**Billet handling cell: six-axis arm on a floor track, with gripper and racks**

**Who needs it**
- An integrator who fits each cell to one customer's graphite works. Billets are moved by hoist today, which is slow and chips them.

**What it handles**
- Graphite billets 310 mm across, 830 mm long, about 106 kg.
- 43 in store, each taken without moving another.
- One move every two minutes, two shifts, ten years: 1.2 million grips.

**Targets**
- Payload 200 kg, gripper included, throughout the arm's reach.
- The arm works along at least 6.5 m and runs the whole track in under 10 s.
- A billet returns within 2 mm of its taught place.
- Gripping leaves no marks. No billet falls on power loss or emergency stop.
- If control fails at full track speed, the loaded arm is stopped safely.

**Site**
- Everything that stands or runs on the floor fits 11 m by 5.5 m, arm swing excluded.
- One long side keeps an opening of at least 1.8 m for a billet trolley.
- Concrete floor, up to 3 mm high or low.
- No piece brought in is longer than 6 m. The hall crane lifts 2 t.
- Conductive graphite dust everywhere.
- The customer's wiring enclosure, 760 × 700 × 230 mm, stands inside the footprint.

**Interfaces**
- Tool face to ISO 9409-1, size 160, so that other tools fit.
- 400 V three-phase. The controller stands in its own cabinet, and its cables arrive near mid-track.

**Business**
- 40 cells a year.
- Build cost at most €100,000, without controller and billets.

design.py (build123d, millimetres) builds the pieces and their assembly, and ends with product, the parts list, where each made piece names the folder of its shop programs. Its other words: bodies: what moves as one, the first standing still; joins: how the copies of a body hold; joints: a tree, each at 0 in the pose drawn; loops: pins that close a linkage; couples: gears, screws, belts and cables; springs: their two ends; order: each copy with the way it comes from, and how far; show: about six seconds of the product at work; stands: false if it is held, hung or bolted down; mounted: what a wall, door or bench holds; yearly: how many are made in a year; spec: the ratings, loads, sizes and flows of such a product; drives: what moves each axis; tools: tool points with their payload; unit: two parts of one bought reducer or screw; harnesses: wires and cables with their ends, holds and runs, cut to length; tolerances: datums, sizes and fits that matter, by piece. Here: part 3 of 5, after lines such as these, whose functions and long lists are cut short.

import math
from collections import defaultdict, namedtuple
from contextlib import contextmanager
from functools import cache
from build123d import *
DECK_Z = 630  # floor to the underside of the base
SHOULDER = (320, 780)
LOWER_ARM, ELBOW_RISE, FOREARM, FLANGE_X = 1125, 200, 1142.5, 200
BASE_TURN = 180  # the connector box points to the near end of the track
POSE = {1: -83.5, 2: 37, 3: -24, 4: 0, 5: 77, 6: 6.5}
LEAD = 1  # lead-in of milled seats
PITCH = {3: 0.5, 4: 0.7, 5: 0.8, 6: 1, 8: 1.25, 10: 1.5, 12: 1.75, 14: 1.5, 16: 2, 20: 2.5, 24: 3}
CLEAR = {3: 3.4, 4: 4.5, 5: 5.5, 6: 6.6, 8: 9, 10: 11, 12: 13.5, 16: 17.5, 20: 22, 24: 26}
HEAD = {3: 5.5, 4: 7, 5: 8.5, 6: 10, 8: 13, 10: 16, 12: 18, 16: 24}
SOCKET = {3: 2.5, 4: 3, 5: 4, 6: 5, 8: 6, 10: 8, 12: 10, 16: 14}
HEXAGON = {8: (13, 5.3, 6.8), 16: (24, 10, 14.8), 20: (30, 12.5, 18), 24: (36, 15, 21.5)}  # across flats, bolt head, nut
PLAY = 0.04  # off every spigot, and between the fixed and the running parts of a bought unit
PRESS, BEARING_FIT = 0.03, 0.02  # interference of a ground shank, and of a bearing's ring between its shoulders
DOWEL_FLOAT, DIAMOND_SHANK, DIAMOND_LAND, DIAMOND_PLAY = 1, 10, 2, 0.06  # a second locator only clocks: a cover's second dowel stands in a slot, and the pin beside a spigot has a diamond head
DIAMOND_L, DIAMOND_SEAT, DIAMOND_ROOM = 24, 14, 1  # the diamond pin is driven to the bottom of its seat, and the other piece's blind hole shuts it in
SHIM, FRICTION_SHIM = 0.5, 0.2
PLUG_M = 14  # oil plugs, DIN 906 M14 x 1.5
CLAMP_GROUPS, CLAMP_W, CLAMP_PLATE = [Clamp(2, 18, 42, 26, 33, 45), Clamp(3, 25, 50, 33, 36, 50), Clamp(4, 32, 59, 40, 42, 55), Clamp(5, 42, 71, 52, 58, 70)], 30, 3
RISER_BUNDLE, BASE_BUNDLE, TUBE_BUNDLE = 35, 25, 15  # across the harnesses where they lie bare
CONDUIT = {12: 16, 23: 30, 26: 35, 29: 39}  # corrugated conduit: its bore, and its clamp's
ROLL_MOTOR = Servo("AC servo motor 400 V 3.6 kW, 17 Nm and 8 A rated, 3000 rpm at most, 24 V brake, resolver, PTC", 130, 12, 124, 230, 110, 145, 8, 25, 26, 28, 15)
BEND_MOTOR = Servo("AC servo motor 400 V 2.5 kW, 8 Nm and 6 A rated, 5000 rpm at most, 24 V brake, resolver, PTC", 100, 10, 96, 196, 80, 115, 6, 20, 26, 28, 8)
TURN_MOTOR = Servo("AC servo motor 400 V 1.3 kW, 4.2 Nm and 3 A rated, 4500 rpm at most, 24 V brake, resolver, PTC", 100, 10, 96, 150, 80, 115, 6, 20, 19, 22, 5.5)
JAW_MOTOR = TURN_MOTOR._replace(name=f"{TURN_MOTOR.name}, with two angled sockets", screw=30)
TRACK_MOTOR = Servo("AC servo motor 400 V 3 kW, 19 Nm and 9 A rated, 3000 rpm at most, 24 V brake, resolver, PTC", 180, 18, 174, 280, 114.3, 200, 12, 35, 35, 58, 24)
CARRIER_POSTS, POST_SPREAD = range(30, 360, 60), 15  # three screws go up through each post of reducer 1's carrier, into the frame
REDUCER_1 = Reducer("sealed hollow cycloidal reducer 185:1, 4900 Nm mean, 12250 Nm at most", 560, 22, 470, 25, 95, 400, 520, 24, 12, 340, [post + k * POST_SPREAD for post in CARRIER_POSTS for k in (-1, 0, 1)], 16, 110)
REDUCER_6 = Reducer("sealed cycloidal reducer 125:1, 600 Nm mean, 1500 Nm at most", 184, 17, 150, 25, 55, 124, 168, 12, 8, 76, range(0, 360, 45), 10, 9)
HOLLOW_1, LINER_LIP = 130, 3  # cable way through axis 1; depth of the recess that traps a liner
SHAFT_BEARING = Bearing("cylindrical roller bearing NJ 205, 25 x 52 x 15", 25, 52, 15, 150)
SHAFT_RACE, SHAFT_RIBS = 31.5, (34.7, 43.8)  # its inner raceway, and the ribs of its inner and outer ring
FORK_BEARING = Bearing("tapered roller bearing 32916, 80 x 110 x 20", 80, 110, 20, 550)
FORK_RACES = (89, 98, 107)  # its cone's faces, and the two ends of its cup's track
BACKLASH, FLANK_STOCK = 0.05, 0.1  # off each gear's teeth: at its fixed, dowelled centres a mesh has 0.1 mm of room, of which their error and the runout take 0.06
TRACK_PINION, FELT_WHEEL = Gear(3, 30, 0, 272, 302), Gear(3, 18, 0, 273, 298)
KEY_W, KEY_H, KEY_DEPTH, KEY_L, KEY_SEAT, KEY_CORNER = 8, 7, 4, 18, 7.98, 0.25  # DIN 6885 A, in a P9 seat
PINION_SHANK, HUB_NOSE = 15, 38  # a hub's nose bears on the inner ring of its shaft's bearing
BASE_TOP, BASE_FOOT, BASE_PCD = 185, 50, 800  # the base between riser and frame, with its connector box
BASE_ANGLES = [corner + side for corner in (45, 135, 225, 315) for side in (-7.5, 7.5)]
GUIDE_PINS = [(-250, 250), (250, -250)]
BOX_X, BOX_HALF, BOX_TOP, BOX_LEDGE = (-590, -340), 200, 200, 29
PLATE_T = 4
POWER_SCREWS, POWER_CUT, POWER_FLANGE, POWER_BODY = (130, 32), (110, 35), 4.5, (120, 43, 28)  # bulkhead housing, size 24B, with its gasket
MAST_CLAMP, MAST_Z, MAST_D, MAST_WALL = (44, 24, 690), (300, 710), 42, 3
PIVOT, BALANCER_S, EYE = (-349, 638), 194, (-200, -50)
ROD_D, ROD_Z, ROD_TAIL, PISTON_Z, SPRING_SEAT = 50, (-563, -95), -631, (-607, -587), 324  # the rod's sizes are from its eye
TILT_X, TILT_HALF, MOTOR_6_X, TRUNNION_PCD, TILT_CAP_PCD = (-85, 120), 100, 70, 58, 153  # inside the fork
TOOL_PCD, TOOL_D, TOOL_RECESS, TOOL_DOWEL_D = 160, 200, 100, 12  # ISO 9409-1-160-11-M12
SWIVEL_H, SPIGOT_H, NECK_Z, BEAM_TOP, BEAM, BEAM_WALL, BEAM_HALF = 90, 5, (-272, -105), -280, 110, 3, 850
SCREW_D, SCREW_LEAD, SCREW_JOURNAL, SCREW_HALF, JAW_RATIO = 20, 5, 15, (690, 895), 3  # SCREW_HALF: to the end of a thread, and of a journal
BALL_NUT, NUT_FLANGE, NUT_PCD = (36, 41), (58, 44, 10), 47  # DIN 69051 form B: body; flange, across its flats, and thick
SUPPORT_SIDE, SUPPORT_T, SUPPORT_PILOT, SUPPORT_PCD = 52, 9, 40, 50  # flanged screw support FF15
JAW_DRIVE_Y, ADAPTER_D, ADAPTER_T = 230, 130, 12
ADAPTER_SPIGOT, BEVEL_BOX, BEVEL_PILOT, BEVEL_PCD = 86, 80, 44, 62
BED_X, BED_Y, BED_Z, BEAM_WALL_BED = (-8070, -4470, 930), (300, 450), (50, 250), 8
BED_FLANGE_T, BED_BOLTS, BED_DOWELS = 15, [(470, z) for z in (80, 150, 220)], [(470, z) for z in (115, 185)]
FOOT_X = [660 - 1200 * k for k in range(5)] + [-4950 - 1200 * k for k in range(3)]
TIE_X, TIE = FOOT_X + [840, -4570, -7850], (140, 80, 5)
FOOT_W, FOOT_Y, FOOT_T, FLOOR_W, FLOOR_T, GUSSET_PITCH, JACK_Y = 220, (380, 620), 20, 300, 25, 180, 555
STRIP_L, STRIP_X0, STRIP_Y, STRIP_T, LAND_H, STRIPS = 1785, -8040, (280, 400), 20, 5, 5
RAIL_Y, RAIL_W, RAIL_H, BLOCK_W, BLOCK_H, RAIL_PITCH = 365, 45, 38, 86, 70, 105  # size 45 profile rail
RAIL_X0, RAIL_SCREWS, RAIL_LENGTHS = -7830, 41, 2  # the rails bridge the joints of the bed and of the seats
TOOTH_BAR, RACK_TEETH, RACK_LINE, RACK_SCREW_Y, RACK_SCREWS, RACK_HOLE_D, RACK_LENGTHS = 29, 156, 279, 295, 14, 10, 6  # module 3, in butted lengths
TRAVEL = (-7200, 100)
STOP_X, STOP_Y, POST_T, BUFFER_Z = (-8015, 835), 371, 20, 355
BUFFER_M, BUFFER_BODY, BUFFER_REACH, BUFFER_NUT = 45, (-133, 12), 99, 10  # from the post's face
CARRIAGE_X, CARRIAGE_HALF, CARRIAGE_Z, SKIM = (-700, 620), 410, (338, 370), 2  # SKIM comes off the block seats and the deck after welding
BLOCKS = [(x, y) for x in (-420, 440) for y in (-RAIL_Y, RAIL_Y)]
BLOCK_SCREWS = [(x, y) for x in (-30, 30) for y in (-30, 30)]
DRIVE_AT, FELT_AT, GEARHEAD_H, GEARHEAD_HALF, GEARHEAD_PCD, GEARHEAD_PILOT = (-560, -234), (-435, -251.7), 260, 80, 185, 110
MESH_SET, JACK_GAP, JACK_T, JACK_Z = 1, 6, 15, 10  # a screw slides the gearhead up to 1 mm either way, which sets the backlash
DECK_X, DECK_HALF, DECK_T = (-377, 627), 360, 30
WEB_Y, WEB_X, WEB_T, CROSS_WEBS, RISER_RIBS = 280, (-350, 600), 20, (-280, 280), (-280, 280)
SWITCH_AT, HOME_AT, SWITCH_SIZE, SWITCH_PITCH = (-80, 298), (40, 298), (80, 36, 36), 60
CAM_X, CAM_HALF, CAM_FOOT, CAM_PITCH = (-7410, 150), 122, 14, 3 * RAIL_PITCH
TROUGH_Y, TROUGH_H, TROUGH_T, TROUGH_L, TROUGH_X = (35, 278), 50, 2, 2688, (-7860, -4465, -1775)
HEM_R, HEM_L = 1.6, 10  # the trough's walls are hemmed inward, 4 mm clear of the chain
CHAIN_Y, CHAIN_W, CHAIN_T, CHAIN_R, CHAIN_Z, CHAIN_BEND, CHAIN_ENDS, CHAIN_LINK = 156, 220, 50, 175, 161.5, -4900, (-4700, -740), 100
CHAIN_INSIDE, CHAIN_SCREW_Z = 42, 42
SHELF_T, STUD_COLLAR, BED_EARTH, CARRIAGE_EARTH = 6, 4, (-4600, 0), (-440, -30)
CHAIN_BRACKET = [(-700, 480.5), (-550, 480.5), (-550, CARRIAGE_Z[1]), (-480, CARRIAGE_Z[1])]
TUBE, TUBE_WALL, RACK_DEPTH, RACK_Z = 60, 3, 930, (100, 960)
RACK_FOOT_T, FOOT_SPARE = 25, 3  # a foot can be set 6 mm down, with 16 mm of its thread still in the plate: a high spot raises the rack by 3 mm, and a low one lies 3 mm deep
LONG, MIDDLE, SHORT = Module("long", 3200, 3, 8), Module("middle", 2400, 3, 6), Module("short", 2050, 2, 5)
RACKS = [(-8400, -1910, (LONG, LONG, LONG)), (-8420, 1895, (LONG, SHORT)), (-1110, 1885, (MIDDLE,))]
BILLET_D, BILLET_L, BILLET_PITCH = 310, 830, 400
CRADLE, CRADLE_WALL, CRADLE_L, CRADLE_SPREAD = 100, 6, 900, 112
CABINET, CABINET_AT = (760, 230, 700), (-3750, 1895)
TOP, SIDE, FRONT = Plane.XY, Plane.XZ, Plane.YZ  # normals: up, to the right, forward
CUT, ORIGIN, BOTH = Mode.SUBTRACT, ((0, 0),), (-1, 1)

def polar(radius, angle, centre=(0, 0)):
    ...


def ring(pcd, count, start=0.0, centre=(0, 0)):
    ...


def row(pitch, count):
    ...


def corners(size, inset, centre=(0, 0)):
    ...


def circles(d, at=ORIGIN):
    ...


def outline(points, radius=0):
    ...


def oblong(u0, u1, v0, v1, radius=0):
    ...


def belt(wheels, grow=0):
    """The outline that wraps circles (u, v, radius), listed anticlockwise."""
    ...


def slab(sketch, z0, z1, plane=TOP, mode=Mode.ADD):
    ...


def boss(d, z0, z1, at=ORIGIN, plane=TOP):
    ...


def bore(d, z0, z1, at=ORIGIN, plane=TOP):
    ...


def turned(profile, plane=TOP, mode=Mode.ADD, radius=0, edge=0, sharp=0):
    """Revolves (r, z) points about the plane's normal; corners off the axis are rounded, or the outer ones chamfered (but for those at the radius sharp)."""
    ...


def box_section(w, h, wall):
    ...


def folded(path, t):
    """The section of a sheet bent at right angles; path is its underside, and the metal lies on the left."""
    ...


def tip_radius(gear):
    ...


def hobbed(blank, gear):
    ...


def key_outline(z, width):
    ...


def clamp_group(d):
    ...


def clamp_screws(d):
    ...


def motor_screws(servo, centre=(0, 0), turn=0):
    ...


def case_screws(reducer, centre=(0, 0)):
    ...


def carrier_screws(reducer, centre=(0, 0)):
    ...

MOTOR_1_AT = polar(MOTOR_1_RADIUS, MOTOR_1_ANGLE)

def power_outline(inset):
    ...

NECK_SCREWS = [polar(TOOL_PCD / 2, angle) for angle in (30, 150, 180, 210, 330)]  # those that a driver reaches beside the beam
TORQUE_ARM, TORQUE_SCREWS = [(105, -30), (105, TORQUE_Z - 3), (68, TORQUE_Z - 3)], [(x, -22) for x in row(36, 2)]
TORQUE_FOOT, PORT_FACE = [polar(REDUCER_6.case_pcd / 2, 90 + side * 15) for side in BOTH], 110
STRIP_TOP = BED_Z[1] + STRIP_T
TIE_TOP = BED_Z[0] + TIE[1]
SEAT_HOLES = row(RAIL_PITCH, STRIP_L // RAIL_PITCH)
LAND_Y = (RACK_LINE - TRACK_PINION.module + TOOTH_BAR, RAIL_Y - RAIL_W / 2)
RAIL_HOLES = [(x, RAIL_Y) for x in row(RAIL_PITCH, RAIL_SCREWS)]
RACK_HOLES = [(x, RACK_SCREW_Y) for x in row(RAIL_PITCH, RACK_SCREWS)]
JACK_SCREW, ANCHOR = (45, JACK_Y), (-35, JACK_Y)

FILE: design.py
def make_floor_plate():
    with BuildPart() as part:
        slab(oblong(-FLOOR_W / 2, FLOOR_W / 2, FOOT_Y[0] - 10, FOOT_Y[1], 6), 0, FLOOR_T)
        bore(20, 0, FLOOR_T, [ANCHOR])
        bore(CLEAR[16], 0, FLOOR_T, corners((FLOOR_W, 120), 20, (0, JACK_Y)))  # for M16 anchors round the hold-down bolt and clear of the foot: the floor is drilled through them once the bed stands
    return part.part


def make_foot_gusset():
    with BuildPart() as part:
        slab(outline([(BED_Y[1], BED_Z[0]), (FOOT_Y[1] - 5, BED_Z[0]), (FOOT_Y[1] - 5, BED_Z[0] + 15), (BED_Y[1] + 15, 225), (BED_Y[1], 225)]), -7.5, 7.5)
    return part.part


def make_rail_seat():  # milled in line once the bed is welded; the land between them backs the rack and aligns the rail
    half = STRIP_L / 2 - 0.5
    with BuildPart() as part:
        slab(oblong(-half, half, *STRIP_Y), 0, STRIP_T)
        slab(oblong(-half, half, *LAND_Y), STRIP_T, STRIP_T + LAND_H)
        bore(12, 0, STRIP_T, [(x, RAIL_Y) for x in SEAT_HOLES])
        bore(8, 0, STRIP_T, [(x, RACK_SCREW_Y) for x in SEAT_HOLES])
    return part.part


RACK_LENGTH = RACK_TEETH * math.pi * TRACK_PINION.module


def make_toothed_rack():
    m, slope = TRACK_PINION.module, math.tan(math.radians(20))
    tip, half = RACK_LINE - m, math.pi * m / 4 + BACKLASH / 2
    gap = [(-half - m * slope, tip), (1.25 * m * slope - half, tip + 2.25 * m), (half - 1.25 * m * slope, tip + 2.25 * m), (half + m * slope, tip)]
    teeth, end = [(x + u, v) for x in row(math.pi * m, RACK_TEETH) for u, v in gap], RACK_LENGTH / 2 - 0.1
    with BuildPart() as part:
        slab(outline([(-end, tip), *teeth, (end, tip), (end, tip + TOOTH_BAR), (-end, tip + TOOTH_BAR)]), 0, TOOTH_BAR)
        bore(RACK_HOLE_D, 0, TOOTH_BAR, RACK_HOLES)
    return part.part


def make_buffer_post():
    half = [(28, STRIP_TOP), (28, 300), (40, 325), (40, 377), (25, 392)]
    with BuildPart() as part:
        slab(outline(half + [(-u, z) for u, z in half[::-1]]), 0, POST_T)
        bore(BUFFER_M + 1, 0, POST_T, [(0, BUFFER_Z)])
    return part.part


def make_buffer_rib():
    with BuildPart() as part:
        slab(outline([(0, STRIP_TOP), (0, 320), (-12, 320), (-48, STRIP_TOP + 12), (-48, STRIP_TOP)]), -7.5, 7.5)
    return part.part


def make_limit_cam():
    half = [(CAM_PITCH / 2 + 15, 0), (CAM_PITCH / 2 + 15, CAM_FOOT), (CAM_HALF + 4, CAM_FOOT), (CAM_HALF, 28)]
    with BuildPart() as part:
        slab(outline(half + [(-x, z) for x, z in half[::-1]]), -10, 10)
        bore(CLEAR[8], 0, -CAM_FOOT, [(x, 0) for x in row(CAM_PITCH, 2)], SIDE)
    return part.part


HEM_Z = TROUGH_H - HEM_R - TROUGH_T
TROUGH = [(TROUGH_Y[0], HEM_Z), (TROUGH_Y[0], 0), (TROUGH_Y[1], 0), (TROUGH_Y[1], HEM_Z)]
SHELF_X = (-5020, -4500)
CHAIN_SCREWS = [(35, y) for y in row(190, 2)]


def make_trough():
    r = HEM_R + TROUGH_T
    with BuildPart() as part:
        slab(folded(TROUGH, TROUGH_T), 0, TROUGH_L, FRONT)
        for side, y in zip(BOTH, TROUGH_Y):
            with BuildSketch(FRONT * Pos(y - side * r, HEM_Z)):
                Circle(r)
                Circle(HEM_R, mode=CUT)
                Rectangle(2 * r, r, align=(Align.CENTER, Align.MAX), mode=CUT)
                with Locations((-side * (HEM_R + TROUGH_T / 2), -HEM_L / 2)):
                    Rectangle(TROUGH_T, HEM_L)
            extrude(amount=TROUGH_L)
    return part.part


def make_chain_shelf():
    with BuildPart() as part:
        slab(oblong(*SHELF_X, -60, TROUGH_Y[1], 6), 0, SHELF_T)
        bore(6, 0, SHELF_T, [BED_EARTH] + [(CHAIN_ENDS[0] + x, CHAIN_Y + y) for x, y in CHAIN_SCREWS])
    return part.part


# ================================================================ carriage
RISER_Z = (CARRIAGE_Z[1], DECK_Z - DECK_T)
BRACKET_FOOT = [(-505, CHAIN_Y + y) for y in row(240, 2)]
SWITCH_SCREWS = [(x + u, y) for x, y in (SWITCH_AT, HOME_AT) for u in row(SWITCH_PITCH, 2)]
CARRIAGE_TIES = [(-200, CHAIN_Y), (180, CHAIN_Y)]
TIE_SCREWS = [(x, y + v) for x, y in CARRIAGE_TIES for v in clamp_screws(RISER_BUNDLE)]
CARRIAGE_SCREWS = [(x + u, y + v) for x, y in BLOCKS for u, v in BLOCK_SCREWS]
SWITCH_HOLE = (40, 195)
BLOCK_SEAT_Y = (RAIL_Y - BLOCK_W / 2, CARRIAGE_HALF)
PILOT_SLOT = [(DRIVE_AT[0], DRIVE_AT[1] + side * MESH_SET, GEARHEAD_PILOT / 2) for side in BOTH]
DECK_WINDOW = (345, 598, -60, 200)


def carriage_outline():
    return oblong(*CARRIAGE_X, -CARRIAGE_HALF, CARRIAGE_HALF, 10)


def make_carriage_plate():
    z0, z1 = CARRIAGE_Z
    with BuildPart() as part:
        slab(carriage_outline(), z0, z1)
        for side in BOTH:  # seats for the guide blocks, with a shoulder
            slab(oblong(*CARRIAGE_X, *sorted(side * y for y in BLOCK_SEAT_Y)), z0, z0 + SKIM, mode=CUT)
        bore(CLEAR[10], z0, z1, CARRIAGE_SCREWS)
        bore(18, z1 - 11, z1, CARRIAGE_SCREWS)
        slab(belt(PILOT_SLOT), z0, z1, mode=CUT)
        bore(10, z0, z1, ring(GEARHEAD_PCD, 4, 45, DRIVE_AT) + [FELT_AT])
        bore(8, z0, z1, BRACKET_FOOT)
        bore(6, z0, z1, SWITCH_SCREWS + TIE_SCREWS + [CARRIAGE_EARTH])
        bore(24, z0, z1, [SWITCH_HOLE])
    return part.part


def make_jack_lug():
    with BuildPart() as part:
        slab(outline([(-25, 0), (25, 0), (25, 16), (17, 24), (-17, 24), (-25, 16)]), 0, JACK_T)
        bore(8, 0, JACK_T, [(0, JACK_Z)])
    return part.part


def make_riser_deck():
    with BuildPart() as part:
        slab(oblong(*DECK_X, -DECK_HALF, DECK_HALF, 10), -DECK_T, 0)
        bore(24, -DECK_T, 0, [polar(BASE_PCD / 2, a) for a in BASE_ANGLES])
        bore(20, -DECK_T, 0, GUIDE_PINS)
        slab(oblong(*DECK_WINDOW, 25), -DECK_T, 0, mode=CUT)  # for the plugs
        bore(18, -DECK_T, 0, TIE_SCREWS + [(x, y) for x, y in CARRIAGE_SCREWS if x > DECK_X[0] and abs(y) < DECK_HALF])  # for the screws below and their driver
    return part.part

def make_riser_web():
    with BuildPart() as part:
        slab(oblong(*WEB_X, *RISER_Z), -WEB_T / 2, WEB_T / 2)
    return part.part


def make_riser_cross_web():
    with BuildPart() as part:
        slab(oblong(WEB_T / 2 - WEB_Y, WEB_Y - WEB_T / 2, *RISER_Z), -WEB_T / 2, WEB_T / 2)
        slab(oblong(60, 235, RISER_Z[0] - 40, RISER_Z[1] - 40, 30), -WEB_T, WEB_T, mode=CUT)
    return part.part


def make_riser_rib():
    y = WEB_Y + WEB_T / 2
    with BuildPart() as part:
        slab(outline([(y, RISER_Z[0]), (CARRIAGE_HALF - 20, RISER_Z[0]), (DECK_HALF - 10, RISER_Z[1]), (y, RISER_Z[1])]), -WEB_T / 2, WEB_T / 2)
    return part.part


def make_chain_bracket():
    with BuildPart() as part:
        slab(folded(CHAIN_BRACKET, SHELF_T), -CHAIN_Y - 150, 150 - CHAIN_Y, SIDE)
        bore(CLEAR[8], CARRIAGE_Z[1], CARRIAGE_Z[1] + SHELF_T, BRACKET_FOOT)
        bore(6, 470, 490, [(CHAIN_ENDS[1] + 20 + x, CHAIN_Y + y) for x, y in CHAIN_SCREWS])
    return part.part


def make_cable_guard():
    with BuildPart() as part:
        slab(oblong(-640, -570, 440, 610, 6), 0, 5)
    return part.part


# ================================================================ racks
def rack_tube(length, mitred=False):
    with BuildPart() as part:
        slab(box_section(TUBE, TUBE, TUBE_WALL), -length / 2, length / 2, FRONT)
        for side in BOTH if mitred else ():
            slab(outline([(side * (length / 2 + 5), -TUBE / 2 - 5), (side * (length / 2 + 5), TUBE / 2 + 5), (side * (length / 2 - TUBE - 5), TUBE / 2 + 5)]), -TUBE, TUBE, mode=CUT)
    return part.part


def make_long_rack_rail():
    return rack_tube(LONG.length, True)


def make_middle_rack_rail():
    return rack_tube(MIDDLE.length, True)


def make_short_rack_rail():
    return rack_tube(SHORT.length, True)


def make_rack_end_rail():
    return rack_tube(RACK_DEPTH, True)


def make_rack_cross_rail():
    return rack_tube(RACK_DEPTH - 2 * TUBE)


def make_rack_post():
    return rack_tube(RACK_Z[1] - RACK_Z[0] - 2 * TUBE)


CABINET_BAY = (SHORT.length - TUBE) / SHORT.bays
BEARER_X = RACKS[1][0] + LONG.length + SHORT.length - TUBE / 2 - CABINET_BAY / 2


def make_cabinet_bearer():
    with BuildPart() as part:
        add(rack_tube(CABINET_BAY - TUBE))
        bore(9, 0, TUBE, [(CABINET_AT[0] - BEARER_X + x, 0) for x in row(CABINET[0] + 24, 2)])
    return part.part


def make_cradle_bar():  # an angle with its corner up
    with BuildPart() as part:
        slab(outline([(0, 0), (CRADLE, 0), (CRADLE, CRADLE_WALL), (CRADLE_WALL, CRADLE_WALL), (CRADLE_WALL, CRADLE), (0, CRADLE)]), -CRADLE_L / 2, CRADLE_L / 2)
    return part.part


def make_rack_foot_plate():
    with BuildPart() as part:
        slab(oblong(-30, 30, -45, 45, 4), -RACK_FOOT_T, 0)
        bore(16, -RACK_FOOT_T, 0)
    return part.part


FLOOR_BRACKET = [(0, RACK_Z[0] + 50), (0, 0), (70, 0)]


def make_floor_bracket():
    with BuildPart() as part:
        slab(folded(FLOOR_BRACKET, 5), -35, 35, FRONT)
        bore(CLEAR[12], 0, 5, [(0, 45)])
    return part.part


# ================================================================ standard parts
def hexagon(across):
    return outline(ring(across / math.cos(math.radians(30)), 6))


def make_screw(m, length):
    with BuildPart() as part:
        boss(m, -length, 0)
        boss(HEAD[m], 0, m)
        slab(hexagon(SOCKET[m]), 0.45 * m, m, mode=CUT)
    return part.part


def make_bolt(m, length):
    with BuildPart() as part:
        boss(m, -length, 0)
        slab(hexagon(HEXAGON[m][0]), 0, HEXAGON[m][1])
    return part.part


def make_nut(m):
    with BuildPart() as part:
        slab(hexagon(HEXAGON[m][0]), 0, HEXAGON[m][2])
        bore(m, 0, HEXAGON[m][2])
    return part.part


def make_ring(inside, outside, width):
    """A washer, a shim, a rivet nut or a shaft seal; a coil spring at its fitted length."""
    with BuildPart() as part:
        boss(outside, 0, width)
        bore(inside, 0, width)
    return part.part


def make_dowel(d, length):
    with BuildPart() as part:
        turned([(0, 0), (d / 2, 0), (d / 2, length), (0, length)], edge=d / 10)
    return part.part


def make_diamond_pin(d, length):
    """Its round shank is pressed in; its head bears only on two lands, at +y and -y, and lets its hole lie 0.13 or more off along x."""
    half = [(DIAMOND_LAND / 2, -d / 2), (0.4 * d, 0), (DIAMOND_LAND / 2, d / 2)]
    with BuildPart() as part:
        add(make_dowel(d + PRESS, length))
        slab(circles(d + 1) - circles(d - DIAMOND_PLAY), DIAMOND_SHANK, length, mode=CUT)
        for turn in (0, 180):
            slab(Rot(0, 0, turn) * outline([(d, -d / 2), (d, d / 2), *half[::-1]]), DIAMOND_SHANK, length, mode=CUT)
    return part.part


def make_friction_shim(inside, outside, holes):
    with BuildPart() as part:
        add(make_ring(inside, outside, FRICTION_SHIM))
        bore(CLEAR[10], 0, FRICTION_SHIM, holes)
    return part.part


def make_oil_plug():
    with BuildPart() as part:
        boss(PLUG_M, -9, -1)
        slab(hexagon(7), -5, -1, mode=CUT)
    return part.part


def make_grease_nipple():
    with BuildPart() as part:
        turned([(0, -6), (3, -6), (3, 3), (2, 6), (3.2, 8), (2, 11), (0, 11)])
        slab(hexagon(7), 0, 3)
    return part.part


def make_earth_stud():
    with BuildPart() as part:
        boss(6, -6, 18)
        slab(hexagon(13), 0, STUD_COLLAR)
    return part.part


def make_key():
    with BuildPart() as part:
        slab(key_outline(0, KEY_W), 0, KEY_H, FRONT)
    return part.part


def make_stud_part(d, height, m, stud):
    """A round body on a threaded stud: a rubber damper or a lubricator."""
    with BuildPart() as part:
        turned([(0, 0), (d / 2, 0), (d / 2, height), (0, height)], edge=min(d, height) / 10)
        boss(m, -stud, 0)
    return part.part


def make_buffer():
    with BuildPart() as part:
        boss(BUFFER_M, *BUFFER_BODY)
        boss(12, BUFFER_BODY[1], BUFFER_REACH)
        boss(35, BUFFER_REACH - 12, BUFFER_REACH)
    return part.part


def make_set_screw():
    with BuildPart() as part:
        boss(8, -30, 0)
        slab(hexagon(4), -5, 0, mode=CUT)
    return part.part


def make_standoff(height):
    with BuildPart() as part:
        slab(hexagon(5.5), 0, height)
        boss(3, -PLATE_T, 0)
        bore(3, height - 7, height)
    return part.part


def make_bearing_ring(bearing, outer):
    # The rollers are a plain band on the inner ring, in a straight track, whatever the bearing's kind
    r0, r1, w = bearing.bore / 2, bearing.outside / 2, bearing.width
    lip, rim, track = (r0 + share * (r1 - r0) for share in (0.3, 0.62, 0.78))
    with BuildPart() as part:
        if outer:
            turned([(rim, 0), (r1, 0), (r1, w), (rim, w), (rim, 0.8 * w + PLAY), (track + PLAY, 0.8 * w + PLAY), (track + PLAY, 0.2 * w - PLAY), (rim, 0.2 * w - PLAY)])
        else:
            turned([(r0, 0), (lip, 0), (lip, 0.2 * w), (track, 0.2 * w), (track, 0.8 * w), (lip, 0.8 * w), (lip, w), (r0, w)], edge=0.5)
    return part.part


def make_fork_bearing_ring(outer):
    # The rollers are a plain band on the cone, which lifts out of the cup toward its large end
    r0, r1, w, (lip, small, large) = FORK_BEARING.bore / 2, FORK_BEARING.outside / 2, FORK_BEARING.width, [d / 2 for d in FORK_RACES]
    band = [(small + share * (large - small) - PLAY / 2, share * w) for share in (0.2, 0.8)]
    with BuildPart() as part:
        if outer:
            turned([(small, 0), (r1, 0), (r1, w), (large, w)])
        else:
            turned([(r0, 0), (lip, 0), (lip, 0.2 * w), *band, (lip, 0.8 * w), (lip, w), (r0, w)], edge=0.5)
    return part.part


def make_shaft_bearing_ring(outer):
    # The rollers stay in the outer ring, as a plain band; the inner ring slides out toward its one rib
    r0, r1, w, race = SHAFT_BEARING.bore / 2, SHAFT_BEARING.outside / 2, SHAFT_BEARING.width, SHAFT_RACE / 2
    rib = SHAFT_RIBS[outer] / 2
    with BuildPart() as part:
        if outer:
            turned([(rib, 0), (r1, 0), (r1, w), (rib, w), (rib, 0.8 * w), (race + PLAY / 2, 0.8 * w), (race + PLAY / 2, 0.2 * w), (rib, 0.2 * w)], edge=0.5)
        else:
            turned([(r0, 0), (race, 0), (race, 0.8 * w + PLAY), (rib, 0.8 * w + PLAY), (rib, w), (r0, w)], edge=0.5, sharp=rib)
    return part.part


# ================================================================ bought drives (z from the mounting face)
def motor_rooms(servo):
    """Where the rotor, the brake and the resolver lie in a motor."""
    return [(round(a * servo.length), round(b * servo.length)) for a, b in ((0.12, 0.6), (0.66, 0.8), (0.84, 0.94))]


def motor_sockets(servo):
    """Mouth, way out and diameter of a motor's power socket and of its resolver's; motor 6 has a gland for its leads instead."""
    side = servo.body / 2 + 8
    if servo is TURN_MOTOR:
        return [((side, 0, MOTOR_6_X), (1, 0, 0), 28)]
    if servo is JAW_MOTOR:
        return [((35, y, servo.length + 18), (1, 0, 0), d) for y, d in ((10, 20), (-26, 16))]
    if servo in (ROLL_MOTOR, BEND_MOTOR):
        return [((0, y, servo.length + 8), (0, 0, 1), d) for y, d in zip(row(54, 2), (28, 18))]
    return [((side, 0, servo.length - back), (1, 0, 0), d) for back, d in ((75, 44), (25, 18))]


def make_stator(servo):
    half, body = servo.flange / 2, servo.body / 2
    cover = motor_rooms(servo)[2][0]
    with BuildPart() as part:
        slab(oblong(-body, body, -body, body, body / 4), servo.plate, cover)
        slab(oblong(3 - body, body - 3, 3 - body, body - 3, body / 4), cover, servo.length)
        bore(HEAD[servo.m] * 2.2, servo.plate, servo.length, motor_screws(servo))
        slab(oblong(-half, half, -half, half, half / 3.5), 0, servo.plate)
        bore(CLEAR[servo.m], 0, servo.plate, motor_screws(servo))
        boss(servo.spigot - PLAY, -4, 0)
        for mouth, out, d in motor_sockets(servo):
            boss(d, -25 if servo is JAW_MOTOR else -12, 0, plane=Plane(mouth, z_dir=out))
            if servo is JAW_MOTOR:  # angled sockets
                boss(d + 4, servo.length, mouth[2] + 12, [(mouth[0] - 25, mouth[1])])
        turned([(servo.spigot / 2 + 2, 0), (servo.spigot / 2 + 6, 0), (servo.spigot / 2 + 6, 2.4), (servo.spigot / 2 + 2, 2.4)], mode=CUT)
        bore(servo.shaft + 2 * PLAY, -4, servo.length - 6)
        for (z0, z1), share in zip(motor_rooms(servo), (0.55, 0.75, 0.5)):
            bore(servo.body * share, z0, z1)
    return part.part


def make_rotor(servo):
    z0, z1 = motor_rooms(servo)[0]
    with BuildPart() as part:
        boss(servo.shaft, -servo.out, servo.length - 8)
        boss(servo.body * 0.55 - 1.5, z0 + PLAY, z1 - PLAY)
        if servo in (ROLL_MOTOR, BEND_MOTOR):
            bore(PINION_SHANK, -servo.out, 2)
        else:
            slab(oblong(0, servo.shaft / 2 + 2.5, -3, 3), -servo.out, -6)
    return part.part


def make_brake(servo):
    z0, z1 = motor_rooms(servo)[1]
    with BuildPart() as part:
        boss(servo.body * 0.75, z0, z1)
        bore(servo.shaft + 1, z0, z1)
    return part.part


def make_resolver(servo):
    z0, z1 = motor_rooms(servo)[2]
    with BuildPart() as part:
        boss(servo.body * 0.5, z0, z1)
        bore(servo.shaft + 1, z0, z1)
    return part.part


def make_motor_seal(servo):
    with BuildPart() as part:
        with Locations((0, 0, 1.2)):
            Torus(servo.spigot / 2 + 4, 1.5)
    return part.part


def make_input_gear(servo, reach):
    """A reducer's sun pinion, keyed on its motor's shaft."""
    with BuildPart() as part:
        boss(servo.shaft + 11, -servo.out - 3, -6)
        boss(servo.shaft - 1, -reach, -servo.out)
        bore(servo.shaft - BEARING_FIT, -servo.out, 0)
        slab(oblong(0, servo.shaft / 2 + 2.7, -3, 3), -servo.out, 0, mode=CUT)
    return part.part


def reducer_rooms(reducer):
    """Radii and heights of the two main bearings; the discs lie between them."""
    width = round((reducer.height + reducer.spigot) * 0.14)
    radii = (reducer.carrier / 2 - 10, reducer.carrier / 2 + 8)
    return radii, (8 - reducer.spigot, 8 - reducer.spigot + width), (reducer.height - 18 - width, reducer.height - 18)


def make_reducer_case(reducer):
    (_, r), _, _ = reducer_rooms(reducer)
    body, top = reducer.body / 2 - PLAY / 2, reducer.height - 6
    with BuildPart() as part:
        turned([(r, -reducer.spigot), (body, -reducer.spigot), (body, 0), (reducer.flange / 2, 0), (reducer.flange / 2, reducer.plate), (body, reducer.plate), (body, top), (r, top)], edge=1)
        bore(CLEAR[reducer.case_m], 0, reducer.plate, case_screws(reducer))
    return part.part


def carrier_depth(reducer):
    return 1.5 * reducer.out_m + 3


def carrier_posts(radius):
    return Sketch([belt([(*polar(REDUCER_1.out_pcd / 2, post + k * POST_SPREAD), radius) for k in (-1, 0, 1)]).face() for post in CARRIER_POSTS])


def make_reducer_carrier(reducer, servo):
    (r, _), rear, front = reducer_rooms(reducer)
    outside, waist, z0 = reducer.carrier / 2, reducer.carrier / 4, 2 - reducer.spigot
    with BuildPart() as part:
        turned([(0, z0), (outside, z0), (outside, rear[0] - PLAY), (r - PLAY, rear[0] - PLAY), (r - PLAY, rear[1] + 1), (waist, rear[1] + 1), (waist, front[0] - 1), (r - PLAY, front[0] - 1),
                (r - PLAY, front[1] + PLAY), (outside - PLAY / 2, front[1] + PLAY), (outside - PLAY / 2, reducer.height), (0, reducer.height)])
        if reducer is REDUCER_1:
            slab(carrier_posts(14), rear[1], front[0])
            bore(CLEAR[reducer.out_m], z0, reducer.height, carrier_screws(reducer))
            bore(HOLLOW_1, z0, reducer.height)
            bore(servo.shaft, reducer.height - 28, reducer.height, [MOTOR_1_AT])
        else:
            bore(reducer.out_m, reducer.height - carrier_depth(reducer), reducer.height, carrier_screws(reducer))
            bore(servo.shaft, z0, reducer.height - 12)
    return part.part


def make_main_bearing(reducer):
    (r0, r1), (z0, z1), _ = reducer_rooms(reducer)
    return make_ring(2 * r0, 2 * r1, z1 - z0)


def disc_thickness(reducer):
    _, rear, front = reducer_rooms(reducer)
    return (front[0] - rear[1] - 3) / 2


def make_cycloid_disc(reducer):  # lobes as plain scallops, and without its cranks
    (_, r), _, _ = reducer_rooms(reducer)
    with BuildPart() as part:
        boss(2 * r - 4, 0, disc_thickness(reducer), [(1.5, 0)])
        bore(r / 9, 0, disc_thickness(reducer), ring(2 * r, 29, centre=(1.5, 0)))
        bore(reducer.carrier / 2, 0, disc_thickness(reducer))
        if reducer is REDUCER_1:
            slab(carrier_posts(17), 0, disc_thickness(reducer), mode=CUT)
    return part.part


def make_reducer_seal(reducer):  # its lip is drawn unbent, into the carrier
    r = reducer.carrier / 2
    with BuildPart() as part:
        turned([(r + 1, 0), (r + 8, 0), (r + 8, 8), (r + 1, 8), (r - 1, 3)])
    return part.part


def make_gearhead_case():
    top, pilot = GEARHEAD_H, (GEARHEAD_PILOT - PLAY) / 2
    with BuildPart() as part:
        slab(oblong(-GEARHEAD_HALF, GEARHEAD_HALF, -GEARHEAD_HALF, GEARHEAD_HALF, 12), 0, 15)
        slab(oblong(-58, 58, -58, 58, 22), 15, top - 22)
        slab(oblong(-90, 90, -90, 90, 25), top - 22, top)
        turned([(0, -25), (pilot, -25), (pilot, 5), (0, 5)], edge=LEAD)
        bore(CLEAR[10] + 2 * MESH_SET, 0, 15, ring(GEARHEAD_PCD, 4, 45))
        bore(12, top - 22, top, motor_screws(TRACK_MOTOR))
        bore(TRACK_MOTOR.spigot, top - 6, top)
        bore(50 + 2 * PLAY, -25, top)
        bore(96, 60, 150)
    return part.part


def make_gearhead_output():
    end = TRACK_PINION.z0 + 1 - CARRIAGE_Z[1]
    with BuildPart() as part:
        turned([(0, end), (15 + PRESS / 2, end), (15 + PRESS / 2, -50), (25, -50), (25, 60 + PLAY), (47, 60 + PLAY), (47, 150 - PLAY), (17.5, 150 - PLAY), (17.5, 105), (0, 105)])
        slab(oblong(0, 18, -KEY_W / 2, KEY_W / 2), end + 3, -55)
        bore(12, end, end + 32)
    return part.part


def make_felt_axle():
    gear = FELT_WHEEL
    with BuildPart() as part:
        turned([(0, gear.z0 - 2), (9, gear.z0 - 2), (9, gear.z0 - 0.1), (6, gear.z0 - 0.1), (6, gear.z1 + 0.1), (11, gear.z1 + 0.1), (11, CARRIAGE_Z[0]), (5, CARRIAGE_Z[0]), (5, CARRIAGE_Z[0] + 14), (0, CARRIAGE_Z[0] + 14)])
    return part.part


def make_felt_wheel():
    with BuildPart() as part:
        boss(2 * tip_radius(FELT_WHEEL), FELT_WHEEL.z0, FELT_WHEEL.z1)
        bore(12.1, FELT_WHEEL.z0, FELT_WHEEL.z1)
    return hobbed(part.part, FELT_WHEEL)


def rail_section(w, h, grow=0.0):
    half = [(w / 2 + grow, 0), (w / 2 + grow, 0.35 * h), (0.36 * w + grow, 0.5 * h), (0.36 * w + grow, 0.62 * h), (w / 2 + grow, 0.77 * h), (w / 2 + grow, h + grow)]
    return outline(half + [(-u, v) for u, v in half[::-1]])


def make_rail(w, h, length, holes, m):
    with BuildPart() as part:
        slab(rail_section(w, h), -length / 2, length / 2, FRONT)
        bore(CLEAR[m], 0, h, [(x, 0) for x in holes])
        bore(HEAD[m] + 1.5, h - m - 3, h, [(x, 0) for x in holes])
    return part.part


def make_guide_block(w, h, size, holes, m):
    length, width, height = size
    with BuildPart() as part:
        slab(oblong(-width / 2, width / 2, h / 4, height), 0.12 * length - length / 2, length / 2 - 0.12 * length, FRONT)
        slab(oblong(1 - width / 2, width / 2 - 1, h / 4, height - 2), -length / 2, length / 2, FRONT)  # end caps with wipers
        slab(rail_section(w, h, PLAY), -length, length, FRONT, CUT)
        bore(m, height - 1.8 * m, height, holes)
    return part.part


def make_bevel_gearbox():  # about the crossing of its axes; the screw runs along y
    half = BEVEL_BOX / 2
    with BuildPart() as part:
        slab(oblong(-half, half, -half, half, 5), -half, half)
        turned([(0, half - 2), ((BEVEL_PILOT - PLAY) / 2, half - 2), ((BEVEL_PILOT - PLAY) / 2, half + 3), (0, half + 3)], edge=0.5)
        bore(56, -24, 24, plane=SIDE)
        bore(SCREW_D + 2 * PLAY, -half, half, plane=SIDE)
        bore(JAW_MOTOR.shaft, 0, half + 3)
        bore(6, half - 14, half, ring(BEVEL_PCD, 4, 45))
    return part.part


def make_ball_screw():  # z along the beam from its middle; the threads and the bevel wheel's teeth are left plain
    (thread, end), r, journal, hub = SCREW_HALF, SCREW_D / 2, SCREW_JOURNAL / 2, 24 - PLAY
    wheel = [(u, JAW_DRIVE_Y + v) for u, v in ((r, -hub), (14, -hub), (14, 9.5), (27, 9.5), (27, hub), (r, hub))]
    with BuildPart() as part:
        turned([(0, -end), (journal, -end), (journal, -thread), (r, -thread), *wheel, (r, thread), (journal, thread), (journal, end), (0, end)], edge=1)
    return part.part


def make_ball_nut():
    (d, length), (flange, flats, t) = BALL_NUT, NUT_FLANGE
    with BuildPart() as part:
        slab(circles(flange) & oblong(-flats / 2, flats / 2, -flange, flange), -t, 0)
        boss(d - PLAY, 0, length)
        bore(SCREW_D + 2 * PLAY, -t, length)
        bore(CLEAR[6], -t, 0, ring(NUT_PCD, 4, 45))
    return part.part


def make_screw_support():  # with its sealed ball bearing as one piece
    half = SUPPORT_SIDE / 2
    with BuildPart() as part:
        slab(oblong(-half, half, -half, half, 8), 0, SUPPORT_T)
        boss(SUPPORT_PILOT, -8, 0)
        bore(SCREW_JOURNAL + PLAY, -8, SUPPORT_T)
        bore(CLEAR[5], 0, SUPPORT_T, ring(SUPPORT_PCD, 4, 45))
    return part.part


def make_swivel_rotor():
    with BuildPart() as part:
        turned([(30, SPIGOT_H + 1 - SWIVEL_H), (TOOL_RECESS / 2, SPIGOT_H + 1 - SWIVEL_H), (TOOL_RECESS / 2, -SWIVEL_H), (100, -SWIVEL_H), (100, -60), (90, -60), (90, -12), (100, -12), (100, 0), (TOOL_RECESS / 2 - 0.02, 0), (TOOL_RECESS / 2 - 0.02, 5), (30, 5)], edge=0.5)
        bore(CLEAR[12], -SWIVEL_H, 0, NECK_SCREWS)
        bore(TOOL_DOWEL_D, -SWIVEL_H, DIAMOND_L - DIAMOND_SHANK + DIAMOND_ROOM - SWIVEL_H, ring(TOOL_PCD, 1))
        bore(TOOL_DOWEL_D, DIAMOND_SEAT - DIAMOND_L - DIAMOND_ROOM, 0, ring(TOOL_PCD, 1))
        slab(oblong(95, PORT_FACE, -25, 25, 3), 2 - SWIVEL_H, -64)
    return part.part


def make_swivel_stator():
    with BuildPart() as part:
        boss(200, -60 + PLAY, -12 - PLAY)
        bore(180 + 2 * PLAY, -60, 0)
        slab(oblong(-30, 30, 92, TORQUE_ARM[0][0], 3), -34, -14)
        slab(Rot(0, 0, 45) * oblong(-28, 28, 92, PORT_FACE, 3), -58, -30)
        bore(6, -94, -TORQUE_ARM[0][0], TORQUE_SCREWS, SIDE)
    return part.part


def make_block_unit(size, holes, m, lug):
    """A boxed unit with through holes, whose screws bear at the height lug."""
    with BuildPart() as part:
        slab(oblong(-size[0] / 2, size[0] / 2, -size[1] / 2, size[1] / 2, 3), 0, size[2])
        bore(CLEAR[m], 0, size[2], holes)
        bore(HEAD[m] + 2, lug, size[2] + 1, holes)
    return part.part


def make_cable_clamp(d):  # both halves and the cover plate as one piece
    size = clamp_group(d)
    with BuildPart() as part:
        slab(oblong(-CLAMP_W / 2, CLAMP_W / 2, -size.length / 2, size.length / 2, 4), 0, size.height + CLAMP_PLATE)
        bore(d, -CLAMP_W / 2, CLAMP_W / 2, [(0, size.height / 2)], FRONT)
        bore(CLEAR[6], 0, size.height + CLAMP_PLATE, [(0, y) for y in clamp_screws(d)])
    return part.part


def make_mast_bush():  # drawn unsqueezed
    r = MAST_D / 2 - MAST_WALL
    with BuildPart() as part:
        turned([(BASE_BUNDLE / 2, -30), (r - 0.5, -30), (r + 0.5, 0), (24, 0), (24, 36), (CONDUIT[29] / 2, 36), (CONDUIT[29] / 2, 4), (BASE_BUNDLE / 2, 4)])
    return part.part


def make_tie_mount():
    with BuildPart() as part:
        slab(oblong(-8, 8, -8, 8, 2), 0, 8)
        slab(oblong(-3, 3, 2.5, 5), -8, 8, FRONT, CUT)
        boss(5, -6, 0)
    return part.part


def make_panel_part(d, wall, out, inside, hole=0):
    """A rubber grommet, which grips a wall between two lips."""
    with BuildPart() as part:
        turned([(0, -out), (d / 2 - 0.5, -out), (d / 2 + 0.7, 0), (d / 2, 0), (d / 2, wall), (d / 2 + 2, wall), (d / 2 + 2, wall + inside), (0, wall + inside)])
        if hole:
            bore(hole, -out, wall + inside)
    return part.part


def make_button_boot():  # a finger presses its thin top; at rest its stem is 0.6 mm clear of the button
    with BuildPart() as part:
        add(make_panel_part(12, 5, 2, 4))
        bore(9.5, -2, 8.2)
        boss(3.5, -1.7, 8.2)
    return part.part


def make_socket(d, out):
    """A round panel socket with a threaded barrel."""
    with BuildPart() as part:
        turned([(0, -PLATE_T - out), (d / 2, -PLATE_T - out), (d / 2, 0), (d / 2 + 3, 0), (d / 2 + 3, 6), (0, 6)], edge=0.5)
    return part.part


def make_lock_nut(m):
    with BuildPart() as part:
        slab(hexagon(round(1.2 * m)), 0, 4)
        bore(m, 0, 4)
    return part.part


def make_power_socket():  # z out of the plate's mating side
    u, v, h = POWER_BODY[0] / 2, POWER_BODY[1] / 2, POWER_BODY[2]
    with BuildPart() as part:
        slab(oblong(-u - 10, u + 10, -v, v, 4), 0, POWER_FLANGE)
        slab(oblong(-u, u, -v, v, 4), POWER_FLANGE, h)
        slab(power_outline(0.5), -PLATE_T - 8, 0)
        for side in BOTH:  # locking levers, swung open
            slab(oblong(*sorted((side * 30, side * (u + 22))), -v - 6, v + 6, 4) - oblong(-u - 14, u + 14, -v, v), h - 14, h - 4)
        bore(CLEAR[4], 0, POWER_FLANGE, corners(POWER_SCREWS, 0))
    return part.part


def chain_band(half):
    """The energy chain from the side, half thick to each side of its pitch line."""
    x, z, (fixed, moving) = CHAIN_BEND, CHAIN_Z + CHAIN_R, CHAIN_ENDS
    with BuildSketch() as sketch:
        with BuildLine():
            for r in (CHAIN_R - half, CHAIN_R + half):
                CenterArc((x, z), r, 90, 180)
            for side, end in ((-1, fixed - TRAVEL[1]), (1, moving + 20)):
                Polyline((x, z + side * (CHAIN_R - half)), (end, z + side * (CHAIN_R - half)), (end, z + side * (CHAIN_R + half)), (x, z + side * (CHAIN_R + half)))
        make_face()
    return sketch.sketch


def make_energy_chain():
    top = CHAIN_Z + 2 * CHAIN_R + CHAIN_T / 2
    with BuildPart() as part:
        slab(chain_band(CHAIN_T / 2), -CHAIN_W / 2, CHAIN_W / 2, SIDE)
        slab(chain_band(CHAIN_INSIDE / 2), 14 - CHAIN_W / 2, CHAIN_W / 2 - 14, SIDE, CUT)
        seams = range(CHAIN_BEND, CHAIN_ENDS[1], CHAIN_LINK)
        slab(Sketch([oblong(x + 10, x + 13, top - 2, top + 1).face() for x in seams]), -CHAIN_W, CHAIN_W, SIDE, CUT)
    return part.part


def make_chain_end():
    with BuildPart() as part:
        slab(oblong(0, 70, -CHAIN_W / 2, CHAIN_W / 2), 0, CHAIN_T)
        bore(CHAIN_INSIDE - 1, 0, 70, [(0, CHAIN_T / 2)], FRONT)  # strain relief
        bore(CLEAR[6], 0, CHAIN_T, CHAIN_SCREWS)
        bore(12, CHAIN_SCREW_Z, CHAIN_T, CHAIN_SCREWS)
    return part.part


def make_levelling_foot():
    with BuildPart() as part:
        turned([(0, 0), (52, 0), (52, 10), (20, 26), (8, 28), (8, RACK_Z[0] - FOOT_SPARE), (0, RACK_Z[0] - FOOT_SPARE)])
        slab(hexagon(24), RACK_Z[0] - RACK_FOOT_T - 13, RACK_Z[0] - RACK_FOOT_T)
    return part.part


def make_cabinet():
    w, d, h = CABINET
    with BuildPart() as part:
        slab(oblong(-w / 2, w / 2, -d / 2, d / 2, 4), 0, h)
        slab(oblong(12 - w / 2, w / 2 - 12, 12, h - 12, 4), 0, d / 2 + 12, SIDE)  # door
        slab(oblong(-w / 2 - 22, w / 2 + 22, -d / 2, d / 2, 4), 0, 4)
        slab(oblong(2 - w / 2, w / 2 - 2, 2 - d / 2, d / 2 - 2, 2), 4, h - 2, mode=CUT)
        bore(CLEAR[6], 0, 4, corners((w + 24, d - TUBE), 0))
    return part.part


def make_billet():
    with BuildPart() as part:
        boss(BILLET_D, -BILLET_L / 2, BILLET_L / 2)
    return part.part


def swung(point, angle):
    """A point (x, z) of a link that leans forward by angle."""
    return polar(math.hypot(*point), math.degrees(math.atan2(point[1], point[0])) - angle)


def balancer_pose(lean):
    """The rod's slope, and its length from pivot to eye."""
    run, rise = (a + b - c for a, b, c in zip(SHOULDER, swung(EYE, lean), PIVOT))
    return math.degrees(math.atan2(rise, run)), math.hypot(run, rise)


FLIP, TO_SIDE, TO_FRONT = Rot(180, 0, 0), SIDE.location, FRONT.location
WORLD = Location()
BASE = Pos(0, 0, DECK_Z) * Rot(0, 0, BASE_TURN)
PLATE = BASE * Pos(0, 0, BOX_LEDGE + PLATE_T)
FRAME = BASE * Rot(0, 0, POSE[1])
LOWER = FRAME * Pos(SHOULDER[0], 0, SHOULDER[1]) * Rot(0, POSE[2], 0)
UPPER = LOWER * Pos(0, 0, LOWER_ARM) * Rot(0, POSE[3], 0)
FORE = UPPER * Pos(0, 0, ELBOW_RISE) * Rot(POSE[4], 0, 0)
WRIST = FORE * Pos(FOREARM, 0, 0)
TILT = WRIST * Rot(0, POSE[5], 0)
TOOL = TILT * Pos(FLANGE_X, 0, 0) * Rot(POSE[6], 0, 0) * TO_FRONT
HAND = TOOL * FLIP
ROD_SLOPE, ROD_LENGTH = balancer_pose(POSE[2])
BARREL = FRAME * Pos(PIVOT[0], -BALANCER_S, PIVOT[1]) * Rot(0, 90 - ROD_SLOPE, 0)
ROD = BARREL * Pos(0, 0, ROD_LENGTH)
SPRINGS = ("Outer spring", "Middle spring", "Inner spring")


def point(frame, x=0, y=0, z=0):
    return [round(v, 4) for v in (frame * Pos(x, y, z)).position]


def heading(frame, x=0, y=0, z=1):
    return [round(v, 7) + 0 for v in ((frame * Pos(x, y, z)).position - frame.position).normalized()]


def spots(frame, at, z=0, flipped=False):
    return [frame * Pos(u, v, z) * (FLIP if flipped else WORLD) for u, v in at]


def meshing(wheel, turn, pinion, toward):
    """How far a pinion is turned to mesh with a wheel; it lies at the angle toward from the wheel."""
    return toward + 180 + 180 / pinion.teeth - (turn - toward) * wheel.teeth / pinion.teeth


# ================================================================ the list of pieces
STEEL, C45, IRON, CAST_ALU, GEAR_STEEL = "mild steel S235", "steel C45", "ductile iron", "aluminium A356", "case-hardening steel 16MnCr5"
WHITE, GREY, BLACK, YELLOW = "#edebe6 paint", "#dadbe0 paint", "#1c1c1c paint", "#f0d400 paint"
PIECES = {}
for material, finish, names in (
    (IRON, WHITE, "Base, Frame, Lower arm, Arm housing, Forearm, Tilt housing, Balancer barrel"),
    (CAST_ALU, WHITE, "Wrist body, Gear cover, Right wrist cover, Left wrist cover"),
    (STEEL, WHITE, "Box lid, Button guard, Balancer cover, Balancer cap, Right pivot bracket, Left pivot bracket, Hatch, Spout plate, Tilt cap"),
    (STEEL, "zinc steel", "Connector plate, Clamp block, Torque arm, Pinion washer, Limit cam"),
    (C45, "steel", "Balancer rod, Balancer piston, Spring locator, Rod eye, Eye pin, Trunnion, Tool disc, Jaw lug, Nut block"),
    ("alloy steel 42CrMo4", "steel", "Stop pin"),
    ("aluminium 6061-T6", "aluminium", "Motor adapter"),
    (C45, "blackened steel", "Toothed rack"),
    (GEAR_STEEL, "steel", "Motor pinion, Roll countershaft, Roll first wheel, Roll wheel, Bend first shaft, Bend first wheel, Bend second shaft, Bend second wheel, Bend wheel, Track pinion"),
    ("spring steel", "blackened steel", "Outer spring, Middle spring, Inner spring"),
    ("phosphor bronze", "phosphor bronze", "Guide bush"),
    ("acetal (POM)", "black plastic", "Frame liner, Mast tube, Forearm liner"),
    ("FR4", "green plastic", "Measurement board, Brake board"),
    ("rubber NBR", "black rubber", "Jaw pad"),
    (STEEL, GREY, "Neck flange, Neck, Neck rib, Saddle, Gripper beam, Beam flange, Guide seat, Motor seat, Bearing plate, Jaw slide, Jaw plate, Jaw cheek"),
    (STEEL, GREY, "Long bed beam, Short bed beam, Bed flange, End plate, Bed tie, Foot plate, Floor plate, Foot gusset, Rail seat, Buffer post, Buffer rib, Chain shelf"),
    (STEEL, GREY, "Carriage plate, Riser deck, Riser web, Riser cross web, Riser rib, Jack lug"),
    (STEEL, YELLOW, "Trough, Chain bracket, Cable guard"),
    (STEEL, BLACK, "Long rack rail, Middle rack rail, Short rack rail, Rack end rail, Rack cross rail, Rack post, Cabinet bearer, Cradle bar, Rack foot plate, Floor bracket"),
):
    PIECES.update({name: {"folder": name.lower().replace(" ", "_"), "material": material, "finish": finish} for name in names.split(", ")})


def bought(name, what, grams=None, finish="steel", material="steel", **more):
    PIECES[name] = {"bought": what, "finish": finish, "material": material, **({"grams": round(grams)} if grams else {}), **more}
    return name


def standard(name, what):
    PIECES[name] = {"bought": what}
    return name


def threads(m, z0, z1, at=ORIGIN, male=False, pitch=None):
    return [{"male": male, "d": m, "pitch": pitch or PITCH[m], "from": [u, v, z0], "to": [u, v, z1]} for u, v in at]


PIECES["Balancer rod"]["threads"] = threads(24, ROD_Z[0] - 6, ROD_TAIL, male=True) + threads(24, ROD_Z[1] + 6, ROD_Z[1] + 32, male=True)
PIECES["Rod eye"]["threads"] = [{"male": False, "d": 24, "pitch": 3, "from": [0, ROD_Z[1], 0], "to": [0, ROD_Z[1] + 36, 0]}]

# ================================================================ the order of assembly; it also gathers places, bodies and joins
PLACES, BODIES, JOINS, STEPS = defaultdict(list), defaultdict(list), [], [[]]
UP, DOWN = (0, 0, 1), (0, 0, -1)


def copy(name, place, body):
    PLACES[name].append(place)
    BODIES[body].append(f"{name}-{len(PLACES[name])}")
    return BODIES[body][-1]


def step(names, way, travel, **more):
    STEPS[-1].append({"put": list(names), **(more or {"from": way, "travel": travel})})


def put(name, places, body, way=UP, travel=150, **joined):
    """Fits copies, each from way in its own frame; joined: a kind of join, and the copies that each is joined to."""
    names, by_way = [], defaultdict(list)
    for place in places if isinstance(places, list) else [places]:
        names.append(copy(name, place, body))
        by_way[tuple(heading(place, *way))].append(names[-1])
    for toward, together in by_way.items():
        step(together, toward, travel)
    JOINS.extend([a, b, kind] for kind, others in joined.items() for a in names for b in others)
    return names


def unit(parts, way, travel=300):
    """Fits the parts (name, place, body) of one bought unit together."""
    names = [copy(*part) for part in parts]
    step(names, way, travel)
    return names


@contextmanager
def group(name, way=UP, travel=600):
    """Builds a sub-assembly aside, then fits it."""
    STEPS.append([])
    yield
    steps = STEPS.pop()
    STEPS[-1].append({"group": name, "steps": steps})
    step([f"@{name}"], way, travel)


def screw(m, length, places, body, travel=0):
    return put(standard(f"Screw M{m}x{length}", f"ISO4762 M{m}x{length}"), places, body, travel=travel or length + 10)


def set_screw(tip, body):
    put(standard("Set screw M8x30", "ISO4026 M8x30"), tip * Pos(0, 0, 30), body, travel=40)


def bolt(m, length, places, body):
    return put(standard(f"Bolt M{m}x{length}", f"ISO4017 M{m}x{length}"), places, body, travel=length + 10)


def bearing(name, size, place, bodies, way=UP, travel=150, housing=None, shaft=None):
    # A light fit, since a tight one would take up the bearing's play: shoulders and retaining compound hold the rings; listed as pressed
    rings = unit([(bought(f"{name} {ring_}", size.name, size.grams / 2), place, body) for ring_, body in zip(("cup", "cone"), bodies)], heading(place, *way), travel)
    JOINS.extend([ring_, other, "press"] for ring_, other in zip(rings, (housing, shaft)) if other)


def seal(inside, outside, width, place, body, housing, way=UP):
    name = bought(f"Shaft seal {inside}", f"radial shaft seal {inside} x {outside} x {width}, NBR", None, "black rubber", "rubber NBR")
    put(name, place, body, way, press=[housing])


def oil_plugs(places, body):
    put(bought("Oil plug", "taper screw plug DIN 906 M14 x 1.5", 8, threads=threads(PLUG_M, -1, -9, male=True)), places, body, travel=15)


def clamp_piece(d):
    return bought(f"Cable clamp {d}", f"cable clamp DIN 3015-1, group {clamp_group(d).group}, with cover plate, {d} mm", 70, "black plastic", "PA6")


def close_clamp(d, place, body, travel=0):
    size = clamp_group(d)
    screw(6, size.screw, spots(place, [(0, y) for y in clamp_screws(d)], size.height + CLAMP_PLATE), body, travel)


def clamp(d, place, body, path=None, travel=0):
    """Closes a clamp round a harness that is already laid."""
    name = copy(clamp_piece(d), place, body)
    step([name], heading(place), 80, **({"path": path} if path else {}))
    close_clamp(d, place, body, travel)
    return {"by": name, "at": point(place, 0, 0, clamp_group(d).height / 2), "along": heading(place, 1, 0, 0), "after": name}


def moves(frame, *ways):
    return [list(Vector(point(frame, *way)) - frame.position) for way in ways]


MOTORS, SOCKETS, HOLDS, INPUTS, CARRIERS = {}, {}, {}, {}, {}

def motor(axis, kind, servo, place, body, gear, gear_turn=0, finish=WHITE):
    """A servo motor: its gear is shrunk on, which spares its bearings, then it goes into its seat."""
    rotor = f"rotor {axis}"
    with group(f"motor {axis}", heading(place), 350):
        names = unit([(bought(f"{kind} motor {part}", servo.name, servo.kg * grams, *look), place, rotor if part == "rotor" else body)
                      for part, grams, look in (("stator", 620, (finish,)), ("rotor", 260, ()), ("brake", 100, ("blackened steel",)), ("resolver", 19, ("copper",)), ("O-ring", 1, ("black rubber", "rubber NBR")))], heading(place))
        INPUTS[axis], = put(gear, place * Rot(0, 0, gear_turn), rotor, DOWN, press=[names[1]])
    screw(servo.m, servo.screw, spots(place, motor_screws(servo), servo.plate), body)
    MOTORS[axis] = (place, body, names[:2])
    SOCKETS[axis] = [{"on": names[0], "at": point(place, *mouth), "out": heading(place, *out), "row": heading(place, 0, 1, 0)} for mouth, out, _ in motor_sockets(servo)]


def reducer(axis, size, place, turn, fixed, turning, length):
    """A cycloidal reducer, screwed down by its case."""
    _, rear, front = reducer_rooms(size)

    def part(name, share, *look, **more):
        return bought(f"Reducer {axis} {name}", size.name, size.kg * share * 1000, *look, **more)

    holes = {} if size is REDUCER_1 else {"threads": threads(size.out_m, size.height, size.height - carrier_depth(size), carrier_screws(size))}
    seals = [Pos(0, 0, size.height - 15)] + ([Pos(0, 0, rear[0]) * FLIP] if size is REDUCER_1 else [])  # reducer 1 stands over the open base, so it is sealed underneath too
    names = unit([(part("case", 0.25, WHITE), place, fixed), (part("carrier", 0.4, **holes), place * Rot(0, 0, turn), turning),
                  *[(part("main bearing", 0.03), place * Pos(0, 0, z), fixed) for z in (rear[0], front[0])],
                  *[(part("disc", 0.135), place * Pos(0, 0, rear[1] + 1 + k * (disc_thickness(size) + 1)) * Rot(0, 0, turn + 180 * k), turning) for k in range(2)],
                  *[(part("seal", 0.002, "black rubber", "rubber NBR"), place * at, fixed) for at in seals]], heading(place))
    later = (1, 2) if size is REDUCER_6 else ()  # these two hold the torque arm too
    screw(size.case_m, length, spots(place, [at for k, at in enumerate(case_screws(size)) if k not in later], size.plate), fixed)
    CARRIERS[axis] = names[1]
    return part("input gear", 0)


def build_bed():
    middle, feet = (sum(BED_Y) / 2, sum(BED_Z) / 2), [Pos(x, 0, 0) * Rot(0, 0, turn) for x in FOOT_X for turn in (0, 180)]
    put("Floor plate", feet, "ground")
    for kind, x0, x1 in (("Long", *BED_X[1:]), ("Short", *BED_X[:2])):
        with group(f"{kind.lower()} bed module"):  # one weldment, MAG
            beams = put(f"{kind} bed beam", [Pos(x0, side * middle[0], middle[1]) for side in BOTH], "ground")
            ties = {x: put("Bed tie", Pos(x, 0, TIE_TOP - TIE[1] / 2), "ground", travel=300, weld=beams)[0] for x in TIE_X if x0 < x < x1}
            for side, beam in zip(BOTH, beams):
                facing = Rot(0, 0, 90 - 90 * side)
                put("Bed flange", [Pos(x, 0, 0) * facing * TO_FRONT for x in (x0 + BED_FLANGE_T / 2, x1 - BED_FLANGE_T / 2)], "ground", (0, 1, 0), 300, weld=[beam])
                seats = put("Rail seat", [Pos(x, 0, BED_Z[1]) * facing for x in STRIP_X if x0 < x < x1], "ground", weld=[beam])
                for x in (x for x in FOOT_X if x0 < x < x1):
                    plate = put("Foot plate", Pos(x, 0, BED_Z[0] - FOOT_T) * facing, "ground", DOWN, weld=[beam])
                    put("Foot gusset", [Pos(x + u, 0, 0) * facing * TO_FRONT for u in row(GUSSET_PITCH, 2)], "ground", (0, 1, 0), 300, weld=[beam, *plate])
                stop, last = buffer_place(kind == "Long", side), seats[-1 if kind == "Long" else 0]
                post = put("Buffer post", stop * TO_FRONT, "ground", (0, 1, 0), weld=[last])  # beyond the rail's end, once the seats are milled
                put("Buffer rib", stop * TO_SIDE, "ground", (0, 1, 0), weld=[last, *post])
            for name, (u0, u1) in [("Trough", (x, x + TROUGH_L)) for x in TROUGH_X] + [("Chain shelf", SHELF_X)]:
                if x0 < u0 < x1:
                    put(name, Pos(u0 * (name == "Trough"), 0, TIE_TOP), "ground", travel=300, weld=[tie for x, tie in ties.items() if u0 < x < u1])
    bolt(20, 45, [foot * Pos(*JACK_SCREW, FLOOR_T + 45) for foot in feet], "ground")  # levelled on these, then packed and bolted down
    put(bought("Packing", "pack of levelling shims 22 x 90, 5 thick as drawn"), [foot * Pos(*ANCHOR, FLOOR_T) for foot in feet], "ground", (0, 1, 0))
    bolt(20, 45, [foot * Pos(*ANCHOR, BED_Z[0]) for foot in feet], "ground")
    flange_bolts(BED_X[1])
    for side, flange in zip(BOTH, ("Bed flange-1", "Bed flange-3")):
        put(standard("Bed dowel", "ISO2338 16x30"), spots(TO_FRONT, [(side * y, z) for y, z in BED_DOWELS], BED_X[1] - BED_FLANGE_T), "ground", travel=40, press=[flange])
    rail = bought("Track rail", "profile rail, size 45, hardened and ground", None, "blackened steel")
    block = bought("Track guide block", "ball guide block, size 45, with wipers", 2700, threads=threads(10, BLOCK_H, BLOCK_H - 18, BLOCK_SCREWS))
    for turn in (0, 180):
        y = -RAIL_Y if turn else RAIL_Y
        for x in RAIL_X[::-1]:
            put(rail, Pos(x, y, STRIP_TOP), "ground")
            screw(12, 40, spots(Pos(x, 0, STRIP_TOP) * Rot(0, 0, turn), RAIL_HOLES, RAIL_H - 15), "ground")
            for u in (u for u, v in BLOCKS[::-1] if v == y and x == RAIL_X[-1]):  # run on before the next length is laid
                put(block, Pos(u, y, STRIP_TOP), "carriage", (-1, 0, 0), RAIL_L)
    for x in TOOTHED_X:
        put("Toothed rack", Pos(x, 0, STRIP_TOP) * Rot(0, 0, 180), "ground")
    screw(8, 45, spots(WORLD, [(x + u, -RACK_SCREW_Y) for x in STRIP_X for u in SEAT_HOLES][:RACK_LENGTHS * RACK_SCREWS], STRIP_TOP + TOOTH_BAR), "ground")
    cams = [Pos(x, RACK_SCREW_Y, STRIP_TOP) for x in CAM_X]
    put("Limit cam", [cam * TO_SIDE for cam in cams], "ground", (0, 1, 0))
    screw(8, 30, [p for cam in cams for p in spots(cam, [(x, 0) for x in row(CAM_PITCH, 2)], CAM_FOOT)], "ground")


RAIL_L = RAIL_PITCH * RAIL_SCREWS
STRIP_X = [STRIP_X0 + STRIP_L * (k + 0.5) for k in range(STRIPS)]
RAIL_X = [RAIL_X0 + RAIL_L * (k + 0.5) for k in range(RAIL_LENGTHS)]
TOOTHED_X = [STRIP_X0 + RAIL_PITCH * RACK_SCREWS * RACK_LENGTHS / 2 + x for x in row(RACK_LENGTH, RACK_LENGTHS)]


def buffer_place(near, side):
    return Pos(STOP_X[near], side * STOP_Y, 0) * Rot(0, 0, 0 if near else 180)
